We need a split-core current transformer that our panel-building customers can put round a busbar already in service, because they won't take bars out to add metering. It goes round bar packs up to 80 mm wide and 120 mm high. Rating is 2500/5 A, class 0.5 at 10 VA, 50 Hz, to IEC 61869-2, for 720 V systems with a 3 kV test. It has to carry 1.2 times rated current all day in 55 C panel air, round a bar at 105 C, and survive 50 kA for a second. Indoor use only, and the case plastic must be V-0.

Panels are tight: at most 165 mm wide, 220 mm high and 65 mm along the bar, with 60 mm free above it for opening. Keep it under 2.5 kg, since the fitter holds it up with one hand. He should open and shut it without tools and press it shut with no more than 60 N. He has M5 plastic-tipped clamp screws and ordinary M5 nuts in his kit, set finger-tight, and it must fix to the bar with those. Meter wires are 2.5 to 6 mm² with M5 ring or fork lugs. The connections must be finger-safe (IP20), and the inspector wants to see them without removing anything.

Plan for 20,000 a year at a works cost of about €35. We're transformer winders with a small moulding shop, and there's money for five moulds at most.

## Design

**What the bar and the panel ask**

- The window is 82 x 122 mm, which leaves 1 mm a side round the largest pack.
- With the bar as one primary turn, 2500/5 A needs 500 secondary turns.
- 10 VA at 5 A is 2 V at the terminals. The winding adds about 3.4 V warm, so the core must support 5.4 V.
- A 50 kA fault drives up to 100 A through the secondary for a second.
- The clamp screws press on the case, so the case carries the transformer's weight.
- Class 0.5 depends on the joint in the core. Pole faces have to meet metal to metal every time a fitter closes it.

**Where to split it, and where to wind**

| Choice | Taken | Rejected, and why |
|---|---|---|
| Opening | Shallow yoke lifts off a deep U | A hinged yoke, stood up to open, reaches 146 - 32 = 114 mm above the closed top; 60 is free. A split at mid-height needs at least 60 mm of lift plus the joint's overlap. |
| Winding | 250 turns on each leg, in series | All 500 on one leg add four 1 mm layers a side. With the same core, the depth over the lugs grows from 58 to 66 mm; 65 is allowed. |
| Wire | Flat, 1.65 x 0.9 mm | Round wire of equal section is 1.48 mm over its enamel. Four layers need 5.3 mm even when nested; the room is 4.3. |
| Core | Wound grain-oriented strip, cut | Nanocrystalline tape magnetises more easily, but over a kilogram of it doesn't suit a €35 unit. |
| Pole pressure | Springs behind a floating yoke core | Screws that pull the yoke down would clamp the poles through hot plastic, which creeps. |

The yoke's core legs reach 20 mm below its rim when it is off, and the body's ears stand 23.4 mm above the joint. The yoke is therefore clear after 43.4 mm of lift.

**Core and copper**

The core section is 15 x 20 mm. Flux density is 5.4 / (4.44 x 50 x 500 x 0.0003) = 0.16 T. Two pole gaps of 0.02 mm take about 5 A peak of the bar's 3,536 A peak, or 0.14%. That leaves most of the 0.5% for the steel, provided the poles are ground and kept as a pair. The joint lies inside the bobbins, under the winding.

Each coil has four layers of up to 63 turns. Four is even, so both wire ends finish at the foot, where the terminals are. Current density is 5 / 1.485 = 3.4 A/mm², and the warm loss is about 17 W. Seven layers of polyester tape, 0.4 mm in all, cover each coil.

**Closing it by hand**

The yoke core floats 1.5 mm above its seats when shut, so the poles meet while the plastic rims are still 1.5 mm apart. Two springs of 1 mm wire have a rate of 4.8 N/mm and are compressed 4.5 mm, which gives 22 N each and 43 N in all. The rims, not the poles, stop the hand.

Two M5 screws then cross the yoke and the body's ears as shear pins. They hold the yoke down against the springs and against its two clamp screws, which push with about 0.25 / (0.2 x 0.005) = 250 N each at 0.25 Nm; the springs set the pole pressure. Screw heads and nuts are 12 mm knurled rounds for fingers. The ears' holes lie 0.2 mm lower than the yoke's. With 5.5 mm holes this leaves a clear way of 5.3 mm for a 5 mm screw, and the pinned yoke can rise only 0.3 mm. The floating core takes up that movement.

**Case, clamp lugs and insulation**

Case and yoke are each two shells joined on the middle plane. A tongue on the right and a rebate on the left let a shell mate with its own copy, so one mould makes front and rear. With bobbin and cover, that is four moulds; separate fronts and rears would need six. The shells are welded, which closes the 2 mm wall round the window.

Each side of the product has eight lugs with slots for M5 nuts: three on each leg, one on the base and one on the yoke. The slot stops the nut turning. The screw passages are cored from inside the case, so the moulds need no slides, but this leaves small windows into the case. Behind the leg lugs, the coil's tape is the solid insulation.

**Terminals that can be seen**

Each brass terminal sits with its ends in pockets, one in each shell. The wire lug is clamped against brass, with no plastic in the stack. A clear cover snaps over both terminals, and its wire entries are open at the rim, so it goes on after wiring. Inside, it runs 28 mm past each screw. A long tubular lug for 6 mm² takes about 24 mm from its hole to the end of its barrel, so only insulated wire lies in the entry. A cover that ended 7.5 mm past the screws would leave the bare barrel within touch. The terminal block on the case is as long as the cover, and ribs on its floor carry the core's cradles.

**Pieces and processes at 20,000 a year**

| Piece | Count | Material | Process and what it asks |
|---|---|---|---|
| Body shell, yoke shell | 2 + 2 | PC V0 | Injection moulding; draft, thin ribs, weld ridges |
| Bobbin | 2 | PBT-GF30 V0 | Injection moulding; bore drafted from both ends |
| Terminal cover | 1 | PC V0, clear | Injection moulding, polished tool |
| Main core, yoke core | 1 + 1 | Grain-oriented electrical steel | Strip wound, annealed, bonded, cut, ground; concentric corners |
| Coil, coil wrap | 2 + 2 | Copper; polyester tape | Layer winding, taping, impregnation |
| Spring | 2 | Spring steel | Coiling |
| Terminal | 2 | Brass C260 | Progressive die, collar tapped in the die, plated |
| Yoke screw | 2 | Steel C10C | Cold heading; rolled knurl and thread |
| Round nut | 2 | Brass C360 | Turned from 12 mm bar |

ABS would be cheaper for the case, but it softens at about 100 C and the hottest duty goes beyond that. Terminal screws (ISO 7045 M5 x 8), washers (ISO 7089) and spring washers (DIN 137) are bought.

**Order of assembly**

1. Wind, tape and impregnate the coils; bond them on the main core's legs.
2. Solder the link and the terminals; check polarity.
3. Bed this in resin in the rear body shell; weld on the front.
4. Fit washers, terminal screws and cover.
5. Lay yoke core and springs in one yoke shell; weld on the other.
6. Grease the poles, press on the yoke, fit screws and nuts.
7. Test ratio and insulation.

**Check against the brief**

| Target | Verdict |
|---|---|
| 80 x 120 mm pack | Met: window 82 x 122 |
| 2500/5 A, class 0.5, 10 VA | Ratio set by 500 turns; accuracy to be tested |
| 1.2 times rated, 55 C air, 105 C bar | To be tested: case estimated at 117 C, against about 120 C for the PC |
| 50 kA for 1 s | Copper: 100 / 1.485 = 67 A/mm², about 30 K rise. Forces on case and yoke to be tested |
| 720 V, 3 kV, IEC 61869-2 | To be tested |
| Indoor, V-0 case | Met: V0 grades; nothing seals |
| 165 x 220 x 65 mm | Closed: met, 146 x 200 x 58.2 over the lugs. Opening: missed; drawing a yoke screw out takes another 42 mm along the bar, 100 mm in all. Knurled screws put in from above must hold the yoke at its ends instead, where (165 - 146) / 2 = 9.5 mm a side is free. That is too little for 12 mm heads beside the yoke, so they must sit on its top; the springs still set the pole pressure, but the strength of the new screw seats has to be worked out |
| 60 mm above | Met: 43.4 mm of lift. A new yoke screw, drawn up, needs 7.5 mm for its head and 32 for the yoke's height, which leaves 20.5 for its thread |
| Under 2.5 kg | Met: about 2 kg, of which core 1.15 and copper 0.62 |
| No tools, 60 N | No tools: met, with knurled heads and nuts. Force to be tested: 43 N of spring leaves 17 N for friction |
| Fitter's M5 screws and nuts | They fit; holding to be tested |
| M5 lugs, IP20, visible | Visible: met. Finger-safe: met by size, as the cover has 28 mm for a lug of about 24, and its 6 x 7.5 mm entries keep out a 12 mm test finger. The fit of 6 mm² lugs is to be tested |
| Five moulds | Met: four |
| €35 | Not costed; shared shell moulds, no slides in them, and steel strip serve it |

The thermal margin is the main weak spot, and a heat run on the first samples has to settle it. The base and yoke lugs have no gussets. I estimate that they yield near 450 N, so 0.25 Nm is the limit for a clamp screw. Fitters have only their fingers to judge that by: before release, their torque has to be measured and the lugs' strength worked out at 117 C. If the lugs fall short, they need gussets. The secondary must be shorted before the meter is disconnected, because an open one makes a dangerous voltage. Your customers must therefore wire the meter through a shorting terminal block, and have that block wired and shorted before they shut the yoke round the bar. The bar can stay in place, but it must be dead while the transformer is fitted or taken off. The instructions packed with each transformer must say all this.

The model that follows still has the cross screws. They hold up its release: with them the yoke can't be opened in your customers' panels.

design.py (build123d, millimetres) builds the pieces and their assembly, and ends with product, the parts list, where each made piece names the folder of its shop programs. Its other words: bodies: what moves as one, the first standing still; joins: how the copies of a body hold; joints: a tree, each at 0 in the pose drawn; after: joints that move first; holds_by: the pair that keeps a setting, or hand, or load; stops: copies that meet at the end of a range; followers: pushed along until they touch; springs: their two ends; order: each copy with the way it comes from, and how far; show: about six seconds of the product at work; comes_out: pulls right out; along: threaded on before the wire is fixed; in_place: wound, tied or threaded where it sits; yearly: how many are made in a year; spec: the ratings, loads, sizes and flows of such a product; tools: tool points with their payload; harnesses: wires and cables with their ends, holds and runs, cut to length.

FILE: design.py
"""Split-core busbar current transformer, 2500/5 A, standing on its terminal cover with the yoke closed."""
from math import radians, tan

from build123d import *


# Cases. A shell is drawn lying down: y is the product's height, z runs outward from the seam.
WIDTH, DEPTH, WALL, CORNER_R, EDGE_R = 146, 38, 2, 5, 1.5
WINDOW_W, WINDOW_H, WINDOW_R = 82, 122, 0.5  # CT window for bars 80 x 10 lying, or 120 x 10 upright
BASE_H, YOKE_H = 25, 32
DRAFT, PLAY = 0.5, 0.2
RIM_W, RIM_H = 3.5, 0.4
FIELD_W, FIELD_H, MID_FIELD_W, MID_FIELD_H, FRAME_W = 7.5, 5.5, 11, 7.5, 0.6
RIB, RIB_X, INSIDE_R, TONGUE, WELD_GAP = 1.3, 36, 0.5, 0.9, 0.1
DIRECTOR_W, DIRECTOR_H, DIRECTOR_ANGLE = 0.4, 0.3, 60  # the ridge that melts in the weld
PLINTH_W, PLINTH_D, PLINTH_H = 102, 33, 5.5
BARRIER_W, BARRIER_D, BARRIER_H = 27, 30, 2.8
COVER_W, COVER_D, COVER_H, COVER_WALL, COVER_R = 100, 28, 15.5, 1.5, 3  # houses the bare barrel of a 6 mm2 lug
BASE = COVER_H + PLINTH_H
SILL = BASE + BASE_H
TOP = SILL + WINDOW_H
ROOF = TOP + YOKE_H
BARRIER, FIELD_Y, YOKE_FIELD_Y = COVER_H - BARRIER_H, BASE + 5.5, ROOF - 8
FACE = DEPTH / 2
PANEL = FACE - RIM_H
INSIDE = PANEL - WALL
LEG_W = (WIDTH - WINDOW_W) / 2
LEG_X = (WIDTH - LEG_W) / 2
SIDES = (-1, 1)
ABOVE, BELOW = (Align.CENTER, Align.CENTER, Align.MIN), (Align.CENTER, Align.CENTER, Align.MAX)

# Bar clamp lugs, slotted for ISO 4032 M5 nuts
LEG_LUG_L, LEG_LUG_W, END_LUG_L, END_LUG_W, LUG_H = 10, 14.5, 9, 12, 10.5
LUG_INSET, YOKE_LUG_INSET, LUG_PITCH = 2.8, 3.9, 40
SLOT_L, SLOT_W, SLOT_DEPTH, PASSAGE_W, PASSAGE_H = 5, 8.4, 9.5, 5.5, 8.5
GUSSET_L, GUSSET_T = 10.5, 2.5
LUG_X = (WINDOW_W + LEG_LUG_L) / 2 + LUG_INSET
LEG_LUGS = [Location((s * LUG_X, (SILL + TOP) / 2 + i * LUG_PITCH, PANEL), 90 - s * 90) for s in SIDES for i in (-1, 0, 1)]
BASE_LUG = Location((0, SILL - LUG_INSET - END_LUG_L / 2, PANEL), 90)
YOKE_LUG = Location((0, TOP + YOKE_LUG_INSET + END_LUG_L / 2, PANEL), 90)

# Ears, yoke screws and nuts
PIN_X, PIN_Y, PIN_HOLE = 65, TOP + 18.5, 5.5
DRAW_DOWN = 0.1  # the ears' holes lie so far under the screws and the yoke's over them, which keeps the yoke shut
EAR_Y, BOSS_Y = PIN_Y - DRAW_DOWN, PIN_Y + DRAW_DOWN
EAR_FACE, EAR_T, EAR_R, EAR_W, EAR_KNEE, EAR_SLOPE = 15.4, 2.4, 5, 20.8, 6, 52
EAR_BOSS, GUIDE_L, GUIDE_W, GUIDE_H = 1, 8.5, 2.5, 4
LEAD_IN, MOUTH_CHAMFER = 1.6, 0.6
EAR_INSIDE = EAR_FACE - EAR_T
HOOD_GAP, HOOD_L, BOSS_R = 0.6, 5.5, 6.3
THREAD, PITCH, THREAD_L, SCREW_L = 5, 0.8, 15, 45
KNOB_D, HEAD_H, NUT_H, CHAMFER = 12, 7.5, 7.5, 0.5
KNURLS, KNURL_DEPTH = 40, 0.15
BEARING_D, BEARING_H = 8.6, 0.5  # heads and nuts bear inside the raised rim
SOCKET_AF, SOCKET_DEPTH = 4, 4

# Cores and springs
CORE_T, CORE_D, STUB = 15, 20, 20
CORE_R, CORE_PLAY = 2, 0.3
FLOAT, OVERTRAVEL, SEAT_H = 1.5, 1, 1.5  # closing lifts the yoke core FLOAT off its seats
CORE_BOTTOM = BASE + 7
POLE = TOP - STUB + FLOAT
CORE_TOP = TOP + WALL + SEAT_H + FLOAT + CORE_T
MOUTH_W, MOUTH_D = CORE_T + 1, CORE_D + 1
SPRING_D, SPRING_WIRE, SPRING_COILS, SPRING_FREE = 9, 1, 4, 14.5
SPRING_L = ROOF - WALL - CORE_TOP

# Windings. Each leg has four layers of 63 turns at most; over the enamel (1.75 x 1) they take 112 x 4,
# and the rest of the build is for layer film and bow. Both ends leave by the notch
TURNS, WIRE, AMPS = 250, (1.65, 0.9), 5
TUBE_W, TUBE_D, TUBE_R, BORE_R = 18.1, 23.3, 1.6, 0.4
FLANGE_T, NOTCH_W, END_PLAY = 1.5, 11, 0.3
BUILD, COIL_L, WRAP_T = 4.3, 114, 0.4
FLANGE_W, FLANGE_D = TUBE_W + 2 * BUILD, TUBE_D + 2 * BUILD
BOBBIN_L = WINDOW_H - WALL - END_PLAY

# Terminals and their cover
TERMINAL_X = 20.5
WASHER_T, WAVE_T = 1, 0.5  # ISO 7089 and DIN 137 for M5
STRIP_T, PAD_W, PAD_L, COLLAR_H = 1.5, 9, 18, 1.7
TAG_W, TAG_X, TAG_H, EYE_H, EYE_D = 6.5, 14, 8, 5, 2.2
KEEPER_GAP, KEEPER_T, KEEPER_PLAY = 11, 1.2, 0.1
KEEPER_W, KEEPER_H = PAD_W + 2 * (KEEPER_PLAY + KEEPER_T), STRIP_T + KEEPER_PLAY + KEEPER_T
CONTACT = COVER_H - STRIP_T
BAY_W, BRIDGE_D, BRIDGE_H, ENTRY_W, ENTRY_H = 40.5, 24, 10, 6, 7.5
CATCH_X, CATCH_W, CATCH_T, BARB, BARB_L, CATCH_WINDOW, LEDGE_H = 7, 6, 1.2, 0.6, 2.8, 2, 4.2
CATCH_HOLE, RETURN_ANGLE = 2.8, 60


def pair(x, y):
    return [(s * x, y) for s in SIDES]


def pad(places, width, height, root, tip, mode=Mode.ADD):
    """Drafted rectangular ribs, bosses or pockets from z = root to z = tip."""
    with BuildPart() as block:
        with BuildSketch():
            Rectangle(width, height)
        extrude(amount=abs(tip - root), taper=DRAFT)
    with Locations(*[(x, y, root) for x, y in places]):
        add(block.part, rotation=(0 if tip > root else 180, 0, 0), mode=mode)


def frames(places, width, height):
    """Raised frames for the terminal and polarity marks."""
    with BuildSketch(Plane.XY.offset(PANEL)) as lines:
        with Locations(*places):
            Rectangle(width, height)
            Rectangle(width - 2 * FRAME_W, height - 2 * FRAME_W, mode=Mode.SUBTRACT)
    extrude(lines.sketch, RIM_H / 2)


def lug(length, width, gussets=False):
    """A bar clamp lug with its nut slot; the clamp screw runs along x."""
    with BuildPart() as part:
        pad([(0, 0)], length, width, 0, LUG_H)
        if gussets:
            pad([((length / 2 + GUSSET_L) / 2, s * (width - GUSSET_T) / 2) for s in SIDES],
                length / 2 + GUSSET_L, GUSSET_T, 0, LUG_H)
            split(bisect_by=Plane((length / 2 - PLAY, 0, LUG_H), z_dir=(LUG_H, 0, GUSSET_L)), keep=Keep.BOTTOM)
        pad([(0, 0)], SLOT_L, SLOT_W, LUG_H, LUG_H - SLOT_DEPTH, Mode.SUBTRACT)
    return part.part


def passages(length):
    """The screw's way through both walls of a lug, cored from inside the case."""
    with BuildPart() as part:
        with BuildSketch(Plane.YZ.offset(SLOT_L / 2 - PLAY)) as arch:
            with Locations((0, -WALL)):
                Trapezoid(PASSAGE_W + PLAY, PASSAGE_H + WALL, 90 - DRAFT, align=(Align.CENTER, Align.MIN))
            fillet(arch.vertices().group_by(Axis.Y)[-1], THREAD / 2)
        extrude(amount=(length - SLOT_L) / 2 + 2 * PLAY)
        mirror(about=Plane.YZ)
    return part.part


def body_outline(inset=0):
    with BuildSketch() as plan:
        with Locations((0, (BASE + TOP) / 2)):
            Rectangle(WIDTH - 2 * inset, TOP - BASE - 2 * inset)
        with Locations((0, TOP)):
            RectangleRounded(WINDOW_W + 2 * inset, 2 * (WINDOW_H + inset), WINDOW_R + inset, mode=Mode.SUBTRACT)
        fillet(plan.vertices().group_by(Axis.Y)[0], CORNER_R - inset)
    return plan.sketch


def body_seam(inset):
    """The body's outline with its terminal block."""
    with BuildSketch() as plan:
        add(body_outline(inset))
        with Locations((0, BASE)):
            Rectangle(PLINTH_W - 2 * inset, 2 * (PLINTH_H - inset))
            Rectangle(BARRIER_W - 2 * inset, 2 * (PLINTH_H + BARRIER_H - inset))
    return plan.sketch


def yoke_outline(inset=0):
    with BuildSketch() as plan:
        with Locations((0, (TOP + ROOF) / 2)):
            Rectangle(WIDTH - 2 * inset, YOKE_H - 2 * inset)
        fillet(plan.vertices().group_by(Axis.Y)[-1], CORNER_R - inset)
    return plan.sketch


def hollow(outline):
    """The room inside a shell."""
    with BuildPart() as part:
        extrude(outline(WALL), INSIDE, taper=DRAFT)
        fillet(part.edges().group_by(Axis.Z)[-1], INSIDE_R)
    return part.part


def band(outline, outer, inner, keep):
    """The right or left half of the strip between two insets of an outline."""
    with BuildSketch() as strip:
        add(outline(outer))
        add(outline(inner), mode=Mode.SUBTRACT)
        split(bisect_by=Plane.YZ, keep=keep)
    return strip.sketch


def director(foot):
    """An energy director as moulded; welding melts it into the floor of the other shell's rebate."""
    with BuildPart() as part:
        extrude(foot, DIRECTOR_H, dir=(0, 0, -1))
        draft(part.faces().group_by(Axis.Z)[1], Plane.XY, -DIRECTOR_ANGLE / 2)
    return part.part


def weld_joint(shell, outline):
    # A step joint along every wall: tongue on the right, rebate on the left, so that a shell mates with its copy
    seam = Sketch(shell.faces().filter_by(Plane.XY).group_by(Axis.Z)[0])
    extrude(band(outline, WALL - TONGUE - WELD_GAP, WALL + PLAY, Keep.BOTTOM), TONGUE, dir=(0, 0, 1), mode=Mode.SUBTRACT)
    extrude(band(outline, WALL - TONGUE, WALL, Keep.TOP) & seam, TONGUE, dir=(0, 0, -1))
    feet = band(outline, WALL - (TONGUE + DIRECTOR_W) / 2, WALL - (TONGUE - DIRECTOR_W) / 2, Keep.TOP) & seam
    with Locations((0, 0, -TONGUE)):
        add([director(foot) for foot in feet.faces()])


def body_outside():
    """The outer form of a body shell, before it is cored out."""
    with BuildPart() as part:
        extrude(body_outline(), FACE, taper=DRAFT)
        fillet(part.edges().group_by(Axis.Z)[-1].filter_by_position(Axis.Y, 0, TOP - WALL), EDGE_R)
        # Panel inside the raised rim
        with BuildSketch(Plane.XY.offset(PANEL)):
            add(body_outline(RIM_W))
            with Locations(*pair(LEG_X, TOP)):
                Rectangle(LEG_W - 2 * RIM_W, 3 * RIM_W)
            with Locations((0, BASE)):
                Rectangle(PLINTH_W - RIM_W, 3 * RIM_W)
        extrude(amount=WALL, mode=Mode.SUBTRACT)
        frames(pair(TERMINAL_X, FIELD_Y), FIELD_W, FIELD_H)
        frames([(0, FIELD_Y)], MID_FIELD_W, MID_FIELD_H)
        # Terminal block
        pad([(0, BASE)], PLINTH_W, 2 * PLINTH_H, 0, PLINTH_D / 2)
        pad([(0, COVER_H)], BARRIER_W, 2 * BARRIER_H, 0, BARRIER_D / 2)
        pad(pair(TERMINAL_X, COVER_H), KEEPER_W, 2 * KEEPER_H, 0, PAD_L / 2 + KEEPER_PLAY + KEEPER_T)
        # Ears
        with BuildSketch():
            with BuildLine():
                outer, inner = PIN_X + EAR_R, PIN_X + EAR_R - EAR_W
                crown = CenterArc((PIN_X, EAR_Y), EAR_R, 0, 90 + EAR_SLOPE)
                Polyline(crown @ 1, (inner, TOP + EAR_KNEE), (inner, TOP - WALL), (outer, TOP - WALL), crown @ 0)
            make_face()
        mirror(extrude(amount=EAR_FACE, dir=(0, 0, 1), taper=DRAFT), Plane.YZ)
        # Lugs
        with Locations(*LEG_LUGS):
            add(lug(LEG_LUG_L, LEG_LUG_W, gussets=True))
        with Locations(BASE_LUG):
            add(lug(END_LUG_L, END_LUG_W))
    return part.part


def guides():
    """A stiffener inside each ear, and on it a rib with a sloped top, whose flank leads the core stub to the mouth."""
    edge, foot, knee = LEG_X + MOUTH_W / 2, TOP - RIB, TOP + GUIDE_L
    with BuildPart() as part:
        with BuildSketch(Plane.XY.offset(EAR_INSIDE)):
            Polygon((edge, TOP), (edge, foot), (edge + GUIDE_W, foot), (edge + GUIDE_W, EAR_Y), (edge + LEAD_IN, EAR_Y),
                    (edge + LEAD_IN, knee), align=None)
        extrude(amount=-GUIDE_H, taper=DRAFT)
        split(bisect_by=Plane((0, knee, EAR_INSIDE - GUIDE_H), z_dir=(0, -1, 1)))
        pad([(edge + GUIDE_W / 2, (foot + EAR_Y) / 2)], WALL, EAR_Y - foot, EAR_INSIDE, EAR_INSIDE - EAR_BOSS)
        mirror(about=Plane.YZ)
    return part.part


def make_body_shell():
    with BuildPart() as part:
        add(body_outside())
        add(hollow(body_outline), mode=Mode.SUBTRACT)
        pad([(0, BASE)], PLINTH_W - 2 * WALL, 2 * (PLINTH_H - WALL), 0, PLINTH_D / 2 - WALL, Mode.SUBTRACT)
        pad([(0, COVER_H + WALL)], BARRIER_W - 2 * WALL, 2 * BARRIER_H, 0, BARRIER_D / 2 - WALL, Mode.SUBTRACT)
        with Locations(*LEG_LUGS):
            add(passages(LEG_LUG_L), mode=Mode.SUBTRACT)
        with Locations(BASE_LUG):
            add(passages(END_LUG_L), mode=Mode.SUBTRACT)
        # Room between the ears, and the chamfered leg mouths
        with BuildSketch(Plane.YZ):
            Polygon((TOP, 0), (ROOF, 0), (ROOF, EAR_INSIDE), (TOP - EAR_INSIDE * tan(radians(DRAFT)), EAR_INSIDE), align=None)
        extrude(amount=WIDTH / 2, both=True, mode=Mode.SUBTRACT)
        with BuildSketch():
            with Locations(*pair(LEG_X, TOP)):
                Rectangle(MOUTH_W, 3 * WALL)
                Trapezoid(MOUTH_W + 4 * MOUTH_CHAMFER, 2 * MOUTH_CHAMFER, 45, rotation=180)
        extrude(amount=MOUTH_D / 2, taper=DRAFT, mode=Mode.SUBTRACT)
        # Inside each ear: a guide and a ramp for the core stub, and the eye
        add(guides())
        with BuildSketch(*[Plane.YZ.offset(s * LEG_X) for s in SIDES]):
            Polygon((TOP - PLAY, MOUTH_D / 2), (TOP + EAR_KNEE, EAR_INSIDE), (TOP - PLAY, EAR_INSIDE), align=None)
        extrude(amount=RIB / 2, both=True)
        with Locations(*[(x, y, EAR_INSIDE) for x, y in pair(PIN_X, EAR_Y)]):
            Cylinder(EAR_R - PLAY, EAR_BOSS, align=BELOW)
            Hole(PIN_HOLE / 2)
        # Cradles for the core and shelves for the bobbins, which are bedded on them in resin
        for low, high in ((BASE + RIB, CORE_BOTTOM), (CORE_BOTTOM + CORE_T + CORE_PLAY, SILL - RIB)):
            pad(pair(RIB_X, (low + high) / 2), RIB, high - low, INSIDE, 0)
        pad(pair(RIB_X, CORE_BOTTOM), RIB, 2 * WALL, INSIDE, CORE_D / 2 + PLAY)
        # Ribs that carry the cradles on the terminal block's floor
        pad(pair(RIB_X, BASE + (WALL + RIB - PLINTH_H) / 2), RIB, PLINTH_H + WALL - RIB, PLINTH_D / 2 - WALL, 0)
        shelf = (LEG_W - CORE_T) / 2 - CORE_PLAY - RIB
        for s in SIDES:
            pad(pair(LEG_X + s * ((LEG_W - shelf) / 2 - RIB), SILL - RIB / 2), shelf, RIB, INSIDE, 0)
        # Each shell's keeper takes one end of a terminal in a pocket; the wire's lug lies between them
        pad(pair(TERMINAL_X, COVER_H + KEEPER_PLAY - KEEPER_H), KEEPER_W, 2 * KEEPER_H, 0, KEEPER_GAP / 2, Mode.SUBTRACT)
        pad(pair(TERMINAL_X, COVER_H - STRIP_T / 2), PAD_W + 2 * KEEPER_PLAY, STRIP_T + 2 * KEEPER_PLAY,
            0, PAD_L / 2 + KEEPER_PLAY, Mode.SUBTRACT)
        # A slot in the floor for each terminal's tag and collar
        inner, outer = TAG_X - STRIP_T - PLAY, TERMINAL_X + TAG_W / 2 + PLAY
        pad(pair((inner + outer) / 2, COVER_H), outer - inner, 3 * WALL, 0, TAG_W / 2 + PLAY, Mode.SUBTRACT)
        # Ledges and openings for the cover's catches
        pad(pair(CATCH_X + RIB / 2, BARRIER + (RIB + LEDGE_H) / 2), WALL, LEDGE_H - RIB, BARRIER_D / 2 - WALL, 0)
        pad(pair(CATCH_X - CATCH_HOLE / 2, BARRIER), CATCH_HOLE, 2 * (LEDGE_H + PLAY), 0, CATCH_W / 2 + PLAY, Mode.SUBTRACT)
        weld_joint(part, body_seam)
    return part.part


def yoke_outside():
    """The outer form of a yoke shell, before it is cored out."""
    with BuildPart() as part:
        extrude(yoke_outline(), FACE, taper=DRAFT)
        fillet(part.edges().group_by(Axis.Z)[-1].filter_by_position(Axis.Y, TOP + WALL, ROOF), EDGE_R)
        with BuildSketch(Plane.XY.offset(PANEL)):
            add(yoke_outline(RIM_W))
            with Locations((0, TOP)):
                Rectangle(WIDTH - 2 * RIM_W, 3 * RIM_W)
                RectangleRounded(WINDOW_W + 2 * RIM_W, 2 * RIM_W, 2 * EDGE_R, mode=Mode.SUBTRACT)
        extrude(amount=WALL, mode=Mode.SUBTRACT)
        frames([(0, YOKE_FIELD_Y)], MID_FIELD_W, MID_FIELD_H)
        with Locations(YOKE_LUG):
            add(lug(END_LUG_L, END_LUG_W))
    return part.part


def make_yoke_shell():
    with BuildPart() as part:
        add(yoke_outside())
        add(hollow(yoke_outline), mode=Mode.SUBTRACT)
        # Pockets for the ears; the floor between them keeps the core's stubs over the leg mouths
        pocket = (LEG_W + MOUTH_W) / 2 - WALL
        pad(pair((WIDTH - pocket) / 2 - WALL, TOP), pocket, 3 * WALL, 0, INSIDE, Mode.SUBTRACT)
        with Locations(YOKE_LUG):
            add(passages(END_LUG_L), mode=Mode.SUBTRACT)
        # Guides and seats for the floating core
        pad(pair(RIB_X, TOP + YOKE_H / 2), RIB, YOKE_H - 2 * RIB, INSIDE, CORE_D / 2 + CORE_PLAY)
        pad(pair(RIB_X, TOP + WALL), RIB, 2 * SEAT_H, INSIDE, 0)
        # Spring pockets
        length = ROOF - RIB - CORE_TOP - OVERTRAVEL
        middle = ROOF - RIB - length / 2
        pad(pair(RIB_X, middle), RIB, length, INSIDE, SPRING_D / 2 + PLAY)
        for s in SIDES:
            pad(pair(RIB_X + s * ((SPRING_D + RIB) / 2 + PLAY), middle), RIB, length, INSIDE, 0)
        # A hood over each ear meets the other shell's and, with the end wall, bears the clamping force
        reach = EAR_R + HOOD_GAP + RIB / 2
        with BuildSketch(Plane.XY.offset(INSIDE)):
            with BuildLine():
                crown = Line((WIDTH / 2 - WALL, PIN_Y + reach), (PIN_X - reach * tan(radians(EAR_SLOPE / 2)), PIN_Y + reach))
                PolarLine(crown @ 1, HOOD_L, 180 + EAR_SLOPE)
                offset(amount=RIB / 2)
            make_face()
        mirror(extrude(amount=INSIDE, dir=(0, 0, -1), taper=DRAFT), Plane.YZ)
        # Bosses that stiffen the wall under head and nut and guide the ears
        with Locations(*[(x, y, INSIDE) for x, y in pair(PIN_X, BOSS_Y)]):
            Cone(BOSS_R, BOSS_R + 1, INSIDE - EAR_FACE - PLAY, align=BELOW)
            Hole(PIN_HOLE / 2)
        weld_joint(part, yoke_outline)
    return part.part


def core(height):
    """One part of the cut strip core: pole faces on z = 0, its back at z = height."""
    with BuildPart() as part:
        with BuildSketch(Plane.XZ):
            RectangleRounded(2 * LEG_X + CORE_T, 2 * height, CORE_R + CORE_T)
            RectangleRounded(2 * LEG_X - CORE_T, 2 * (height - CORE_T), CORE_R, mode=Mode.SUBTRACT)
        extrude(amount=CORE_D / 2, both=True)
        split(bisect_by=Plane.XY)
    return part.part


def make_main_core():
    return core(POLE - CORE_BOTTOM)


def make_yoke_core():
    return core(CORE_TOP - POLE)


def bobbin_bore(length):
    """Fits the core in the middle and opens toward both ends."""
    with BuildPart() as part:
        with BuildSketch(Plane.XZ):
            RectangleRounded(CORE_D + 2 * PLAY, CORE_T + 2 * PLAY, BORE_R)
        extrude(amount=length / 2, both=True, taper=-DRAFT)
    return part.part


def bobbin_notch(length):
    """The way out for the winding's ends, through the lower flange."""
    with BuildPart() as part:
        with BuildSketch(Plane.XZ.offset(BOBBIN_L / 2 - FLANGE_T)):
            with Locations((-FLANGE_D / 2, 0)):
                RectangleRounded(2 * BUILD, NOTCH_W, BORE_R)
        extrude(amount=length, taper=-DRAFT)
    return part.part


def make_bobbin():
    with BuildPart() as flanges:
        pad([(0, s * (BOBBIN_L - FLANGE_T) / 2) for s in SIDES], FLANGE_D, FLANGE_T, 0, FLANGE_W / 2)
        fillet(flanges.edges().group_by(Axis.Z)[-1].filter_by(Axis.Y), TUBE_R + BUILD)
    with BuildPart() as part:
        pad([(0, 0)], TUBE_D, BOBBIN_L - FLANGE_T, 0, TUBE_W / 2)
        fillet(part.edges().group_by(Axis.Z)[-1].filter_by(Axis.Y), TUBE_R)
        add(flanges.part)
        mirror(about=Plane.XY)
        add([bobbin_bore(BOBBIN_L), bobbin_notch(FLANGE_T)], mode=Mode.SUBTRACT)
    return part.part


def winding(inner, outer, low, high):
    """What is wound between two distances from the bobbin's tube and two heights over its foot."""
    with BuildPart() as part:
        with BuildSketch(Plane.XY.offset(low)):
            RectangleRounded(TUBE_W + 2 * outer, TUBE_D + 2 * outer, TUBE_R + outer)
            RectangleRounded(TUBE_W + 2 * inner, TUBE_D + 2 * inner, TUBE_R + inner, mode=Mode.SUBTRACT)
        extrude(amount=high - low)
    return part.part


def make_coil():
    return winding(0, BUILD, FLANGE_T, FLANGE_T + COIL_L)


def make_coil_wrap():
    """The solid insulation behind the lugs' windows: it laps over both flanges, and over a margin band above the coil."""
    with BuildPart() as part:
        add(winding(BUILD, BUILD + WRAP_T, 0, BOBBIN_L))
        add(winding(0, BUILD, FLANGE_T + COIL_L, BOBBIN_L - FLANGE_T))
    return part.part


def ring(outer, inner, height):
    with BuildPart() as part:
        with BuildSketch():
            Circle(outer / 2)
            Circle(inner / 2, mode=Mode.SUBTRACT)
        extrude(amount=height)
    return part.part


def make_spring():
    return ring(SPRING_D, SPRING_D - 2 * SPRING_WIRE, SPRING_L)


def make_terminal():
    """A pad under z = 0 with a drawn collar, tapped M5, and a solder tag bent up at +y."""
    tag = TERMINAL_X - TAG_X
    with BuildPart() as part:
        with BuildSketch(Plane.YZ) as side:
            Polygon((0, -STRIP_T), (tag + STRIP_T, -STRIP_T), (tag + STRIP_T, TAG_H), (tag, TAG_H), (tag, 0), (0, 0), align=None)
            fillet(side.vertices().sort_by_distance((tag + STRIP_T, -STRIP_T))[0], 2 * STRIP_T)
            fillet(side.vertices().sort_by_distance((tag, 0))[0], STRIP_T)
        extrude(amount=TAG_W / 2, both=True)
        Box(PAD_L, PAD_W, STRIP_T, align=BELOW)
        Cylinder((THREAD + STRIP_T) / 2, COLLAR_H, align=ABOVE)
        Hole(THREAD / 2)
        with Locations(Location((0, tag, EYE_H), (90, 0, 0))):
            Hole(EYE_D / 2)
    return part.part


def cover_form(inset=0):
    """Two bays and the bridge between them, from the open side at z = 0."""
    with BuildPart() as part:
        with BuildSketch():
            with Locations(*pair((COVER_W - BAY_W) / 2, 0)):
                RectangleRounded(BAY_W - 2 * inset, COVER_D - 2 * inset, COVER_R - inset)
        extrude(amount=COVER_H - inset, taper=2 * DRAFT)
        fillet(part.edges().group_by(Axis.Z)[-1], COVER_R - 1 - inset)
        pad([(0, 0)], COVER_W - BAY_W, BRIDGE_D - 2 * inset, 0, BRIDGE_H - inset)
    return part.part


def make_terminal_cover():
    root, ledge = BRIDGE_H - COVER_WALL, BARRIER_H - LEDGE_H
    with BuildPart() as part:
        add(cover_form())
        add(cover_form(COVER_WALL), mode=Mode.SUBTRACT)
        pad([(0, 0)], BARRIER_W + 2 * PLAY, DEPTH, 0, BARRIER_H, Mode.SUBTRACT)
        # Wire entries
        with BuildSketch(Plane.YZ) as entry:
            Trapezoid(ENTRY_W, ENTRY_H, 87, align=(Align.CENTER, Align.MIN))
            fillet(entry.vertices().group_by(Axis.Y)[-1], 0.4 * ENTRY_W)
        extrude(amount=COVER_W / 2, both=True, mode=Mode.SUBTRACT)
        # Two catches with a shallow lead-in and a steep return, each over a window
        foot = CATCH_X - PLAY
        pad(pair(foot + CATCH_WINDOW / 2, 0), CATCH_WINDOW, CATCH_W + 1, BRIDGE_H, root, Mode.SUBTRACT)
        with BuildSketch(Plane.XZ):
            Polygon((foot, root), (foot - CATCH_T - PLAY, root), (foot - CATCH_T, ledge - BARB_L), (foot, ledge - BARB_L),
                    (CATCH_X + BARB, ledge - BARB / tan(radians(RETURN_ANGLE))), (CATCH_X, ledge), align=None)
        mirror(extrude(amount=CATCH_W / 2, both=True), Plane.YZ)
    return part.part


def knob(height):
    """The straight-knurled round of a screw head or nut."""
    with BuildPart() as part:
        with Locations((0, 0, BEARING_H)):
            Cylinder(KNOB_D / 2, height - BEARING_H, align=ABOVE)
        chamfer(part.edges().filter_by(GeomType.CIRCLE), CHAMFER)
        Cylinder(BEARING_D / 2, BEARING_H, align=ABOVE)
        with BuildSketch():
            with PolarLocations(KNOB_D / 2, KNURLS):
                RegularPolygon(KNURL_DEPTH, 4)
        extrude(amount=height, mode=Mode.SUBTRACT)
    return part.part


def make_yoke_screw():
    with BuildPart() as part:
        Cylinder(THREAD / 2, SCREW_L, align=BELOW)
        chamfer(part.edges().sort_by(Axis.Z)[0], CHAMFER)
        add(knob(HEAD_H))
        with BuildSketch(Plane.XY.offset(HEAD_H)):
            RegularPolygon(SOCKET_AF / 2, 6, major_radius=False)
        extrude(amount=-SOCKET_DEPTH, mode=Mode.SUBTRACT)
    return part.part


def make_round_nut():
    with BuildPart() as part:
        add(knob(NUT_H))
        Hole(THREAD / 2)
    return part.part


def make_terminal_screw():
    """ISO 7045 M5 x 8"""
    with BuildPart() as part:
        Cylinder(4.75, 3.7, align=ABOVE)
        fillet(part.edges().sort_by(Axis.Z)[-1], 2)
        Cylinder(THREAD / 2, 8, align=BELOW)
        with Locations(Location((0, 0, 3.7)), Location((0, 0, 3.7), 90)):
            Box(4.8, 1, 4.6, mode=Mode.SUBTRACT)
    return part.part


def make_washer():
    """ISO 7089 M5"""
    return ring(10, 5.3, WASHER_T)


def make_spring_washer():
    """DIN 137 M5, pressed flat"""
    return ring(10, 5.3, WAVE_T)


if __name__ == "__main__":
    front, rear, down = Rot(90, 0, 0), Rot(90, 180, 0), Rot(180, 0, 0)
    body_shell, yoke_shell, spring = make_body_shell(), make_yoke_shell(), make_spring()
    bobbin, coil, wrap = make_bobbin(), make_coil(), make_coil_wrap()
    terminal, washer, terminal_screw = make_terminal(), make_washer(), make_terminal_screw()
    spring_washer, screw, nut = make_spring_washer(), make_yoke_screw(), make_round_nut()
    assembly = Compound(children=[
        *[side * body_shell for side in (front, rear)],  # Body shell
        Pos(0, 0, POLE) * down * make_main_core(),  # Main core-1
        *[Pos(s * LEG_X, 0, SILL + BOBBIN_L / 2) * Rot(90, 90, 0) * bobbin for s in SIDES],  # Bobbin
        *[Pos(s * LEG_X, 0, SILL) * coil for s in SIDES],  # Coil
        *[Pos(s * LEG_X, 0, SILL) * wrap for s in SIDES],  # Coil wrap
        *[Location((s * TERMINAL_X, 0, COVER_H), s * 90) * terminal for s in SIDES],  # Terminal
        *[Pos(s * TERMINAL_X, 0, CONTACT) * down * washer for s in SIDES],  # Washer
        *[Pos(s * TERMINAL_X, 0, CONTACT - WASHER_T) * down * spring_washer for s in SIDES],  # Spring washer
        *[Pos(s * TERMINAL_X, 0, CONTACT - WASHER_T - WAVE_T) * down * terminal_screw for s in SIDES],  # Terminal screw
        Pos(0, 0, COVER_H) * down * make_terminal_cover(),  # Terminal cover-1
        *[side * yoke_shell for side in (front, rear)],  # Yoke shell
        Pos(0, 0, POLE) * make_yoke_core(),  # Yoke core-1
        *[Pos(s * RIB_X, 0, CORE_TOP) * spring for s in SIDES],  # Spring
        *[Pos(s * PIN_X, -PANEL, PIN_Y) * front * screw for s in SIDES],  # Yoke screw
        *[Pos(s * PIN_X, PANEL, PIN_Y) * rear * nut for s in SIDES],  # Round nut
    ])

NUT_OFF, SCREW_OUT, YOKE_OFF = 12 * 360, 48, 55
NUT_AWAY = NUT_OFF + SCREW_OUT / PITCH * 360
UNLOCKED = {"unscrew 1": NUT_OFF, "unscrew 2": NUT_OFF, "draw 1": 0, "draw 2": 0}
UNPINNED = {"unscrew 1": NUT_AWAY, "unscrew 2": NUT_AWAY, "draw 1": SCREW_OUT, "draw 2": SCREW_OUT}
UP, DOWN, FRONT, REAR = [0, 0, 1], [0, 0, -1], [0, -1, 0], [0, 1, 0]
COPIES = list(enumerate(SIDES, 1))
LEAD_Y, LEAD_Z, TAPE_Y = -(TUBE_D + BUILD) / 2, SILL + FLANGE_T, -CORE_D / 2 - 1.8
CREAM, CORE_STEEL = "#e4e4d2 plastic", "grain-oriented electrical steel"

product = {
    "name": "Split-core current transformer",
    "yearly": 20000,
    "pieces": {
        "Body shell": {"folder": "body_shell", "material": "PC V0", "finish": CREAM},
        "Yoke shell": {"folder": "yoke_shell", "material": "PC V0", "finish": CREAM},
        "Main core": {"folder": "main_core", "material": CORE_STEEL, "finish": "#35353a paint"},
        "Yoke core": {"folder": "yoke_core", "material": CORE_STEEL, "finish": "#35353a paint"},
        "Bobbin": {"folder": "bobbin", "material": "PBT-GF30 V0", "finish": "black plastic"},
        "Coil": {"folder": "coil", "material": "copper winding", "finish": "copper"},
        # Seven layers of polyester tape and the margin tape, drawn as one sleeve
        "Coil wrap": {"folder": "coil_wrap", "material": "insulation winding", "finish": "black plastic"},
        "Spring": {"folder": "spring", "material": "spring steel", "finish": "steel"},
        "Terminal": {"folder": "terminal", "material": "brass C260", "finish": "tin", "threads": [
            {"male": False, "d": THREAD, "pitch": PITCH, "from": [0, 0, -STRIP_T], "to": [0, 0, COLLAR_H]}]},
        "Terminal cover": {"folder": "terminal_cover", "material": "PC V0", "finish": "clear"},
        "Yoke screw": {"folder": "yoke_screw", "material": "cold-heading steel C10C", "finish": "nickel", "threads": [
            {"male": True, "d": THREAD, "pitch": PITCH, "from": [0, 0, THREAD_L - SCREW_L], "to": [0, 0, -SCREW_L]}]},
        "Round nut": {"folder": "round_nut", "material": "brass C360", "finish": "nickel", "threads": [
            {"male": False, "d": THREAD, "pitch": PITCH, "from": [0, 0, 0], "to": [0, 0, NUT_H]}]},
        "Terminal screw": {"bought": "ISO7045 M5x8", "finish": "zinc steel"},
        "Washer": {"bought": "ISO7089 M5", "finish": "zinc steel"},
        "Spring washer": {"bought": "DIN137 M5", "finish": "zinc steel"},
    },
    "bodies": {
        "body": ["Body shell-1", "Body shell-2"],
        "yoke": ["Yoke shell-1", "Yoke shell-2", "Spring-1", "Spring-2"],
        "yoke core": ["Yoke core-1"],
        **{f"screw {n}": [f"Yoke screw-{n}"] for n, s in COPIES},
        **{f"nut {n}": [f"Round nut-{n}"] for n, s in COPIES},
    },
    "joins": [
        ["Body shell-1", "Body shell-2", "weld"],
        ["Yoke shell-1", "Yoke shell-2", "weld"],
        *[["Terminal cover-1", f"Body shell-{n}", "snap"] for n, s in COPIES],
        *[[f"Coil-{n}", f"Bobbin-{n}", "glue"] for n, s in COPIES],
        *[[f"Coil wrap-{n}", f"Coil-{n}", "glue"] for n, s in COPIES],
        # Two-part resin bonds the bobbins on the core's legs, and beds bobbins and core in the rear shell
        *[[f"Bobbin-{n}", other, "glue"] for n, s in COPIES for other in ("Main core-1", "Body shell-2")],
        ["Main core-1", "Body shell-2", "glue"],
    ],
    "joints": [
        # Each screw is a shear pin through yoke and ears; it can also spin once its nut is slack
        *[{"name": f"draw {n}", "type": "slide", "on": "body", "moves": f"screw {n}", "at": [s * PIN_X, 0, PIN_Y],
           "axis": FRONT, "range": [0, SCREW_OUT], "comes_out": True, "after": {f"unscrew {n}": NUT_AWAY}} for n, s in COPIES],
        *[{"name": f"unscrew {n}", "type": "screw", "on": f"screw {n}", "moves": f"nut {n}", "at": [s * PIN_X, PANEL, PIN_Y],
           "axis": REAR, "pitch": PITCH, "range": [0, NUT_AWAY], "comes_out": True} for n, s in COPIES],
        # The springs only press the poles together; the hand lifts the yoke off and presses it home
        {"name": "lift", "type": "slide", "on": "body", "moves": "yoke", "at": [0, 0, TOP], "axis": UP,
         "range": [0, YOKE_OFF], "comes_out": True, "holds_by": "hand",
         "after": UNPINNED},
        {"name": "seat", "type": "slide", "on": "yoke", "moves": "yoke core", "at": [0, 0, CORE_TOP], "axis": UP,
         "range": [-FLOAT, OVERTRAVEL]},
    ],
    "stops": [{"joint": "lift", "at": 0, "between": ["Yoke shell-1", "Body shell-1"]}],
    "followers": [{"joint": "seat", "between": ["Yoke core-1", "Main core-1"], "toward": -1}],
    "springs": [{"copy": f"Spring-{n}", "from": ["yoke core", [s * RIB_X, 0, CORE_TOP]],
                 "to": ["yoke", [s * RIB_X, 0, ROOF - WALL]]} for n, s in COPIES],
    "harnesses": [
        # The link joins the coils' finishes, so that their voltages add; the starts go to S1 and S2.
        # The sleeved splice and both terminals are soldered before the wound core goes into the shell
        {"name": "Coil link", "after": "Terminal-2",
         "ends": {**{f"coil{n}": {"on": f"Coil-{n}", "by": "lead", "at": [s * (LEG_X - NOTCH_W / 4), LEAD_Y, LEAD_Z], "out": DOWN}
                     for n, s in COPIES},
                  "joint": {"by": "splice", "at": [0, TAPE_Y, CORE_BOTTOM], "along": [1, 0, 0]}},
         "holds": {f"tape{n}": {"by": "tape", "on": "Main core-1", "at": [s * 29, TAPE_Y, CORE_BOTTOM + 8],
                                "along": [1, 0, 0]} for n, s in COPIES},
         "runs": [[f"coil{n}", 32, f"tape{n}", 32, "joint"] for n, s in COPIES],
         "wires": [["LINK", f"coil{n}.1", "joint.1", "1.5 mm2 white silicone", AMPS] for n, s in COPIES]},
        *[{"name": f"Lead S{n}", "after": "Terminal-2",
           "ends": {"coil": {"on": f"Coil-{n}", "by": "lead", "at": [s * (LEG_X + NOTCH_W / 4), LEAD_Y, LEAD_Z], "out": DOWN},
                    "tag": {"on": f"Terminal-{n}", "by": "solder", "at": [s * TAG_X, 0, COVER_H + EYE_H], "out": [s * 0.4, -0.85, 0.35]}},
           "holds": {"tape": {"by": "tape", "on": "Main core-1", "at": [s * WINDOW_W / 2, TAPE_Y, CORE_BOTTOM + 4], "along": [1, 0, 0]}},
           "runs": [["coil", 28, "tape", 38, "tag"]],
           "wires": [[f"S{n}", "coil.1", "tag.1", f"1.5 mm2 {colour} silicone", AMPS]]}
          for (n, s), colour in zip(COPIES, ("red", "black"))],
    ],
    "order": [
        *[{"group": f"winding {n}", "steps": [
            {"put": [f"Bobbin-{n}"]},
            {"put": [f"Coil-{n}"], "in_place": "wound"},
            {"put": [f"Coil wrap-{n}"], "in_place": "wound"}]} for n, s in COPIES],
        {"group": "wound core", "steps": [
            {"put": ["Main core-1"]},
            *[{"put": [f"@winding {n}"], "from": UP, "travel": WINDOW_H} for n, s in COPIES],
            {"put": ["Terminal-1", "Terminal-2"], "from": DOWN, "travel": 15}]},
        {"put": ["Body shell-2"]},
        {"put": ["@wound core"], "from": FRONT, "travel": DEPTH},
        {"put": ["Body shell-1"], "from": FRONT, "travel": DEPTH},
        {"put": ["Washer-1", "Washer-2"], "from": DOWN, "travel": 15},
        {"put": ["Spring washer-1", "Spring washer-2"], "from": DOWN, "travel": 15},
        {"put": ["Terminal screw-1", "Terminal screw-2"], "from": DOWN, "travel": 15},
        {"put": ["Terminal cover-1"], "from": DOWN, "travel": 15},
        {"group": "yoke", "steps": [
            {"put": ["Yoke shell-2"]},
            {"put": ["Yoke core-1"], "from": FRONT, "travel": DEPTH},
            {"put": ["Spring-1", "Spring-2"], "from": FRONT, "travel": DEPTH},
            {"put": ["Yoke shell-1"], "from": FRONT, "travel": DEPTH}]},
        {"put": ["@yoke"], "from": UP, "travel": YOKE_OFF},
        {"put": ["Yoke screw-1", "Yoke screw-2"], "from": FRONT, "travel": SCREW_OUT},
        {"put": ["Round nut-1", "Round nut-2"], "from": REAR, "travel": 15},
    ],
    "show": [
        {"move": UNLOCKED, "seconds": 1},
        {"move": UNPINNED, "seconds": 0.8},
        {"move": {"lift": YOKE_OFF}, "seconds": 1.5},
        {"move": {"lift": 0}, "seconds": 1.5},
        {"move": UNLOCKED, "seconds": 0.8},
        {"move": {"unscrew 1": 0, "unscrew 2": 0}, "seconds": 1},
    ],
    # Volts, amps and ka are the busbar's; the terminals give 5 A, at 2 V into the rated 10 VA.
    "spec": {"volts": 720, "amps": 2 * TURNS * AMPS, "hz": 50, "ka": 50, "watts_lost": 17, "cooling": "AN", "ip": 20,
             "grams": 2000, "size": [WIDTH, 2 * (PANEL + LUG_H), ROOF],
             "mates": [["Body shell-1", "CT window 80"]],
             "swap": {"pull": UP, "grip": "Yoke shell-1", "release": "screws", "live": False, "tools": False}},  # knurled for fingers
}
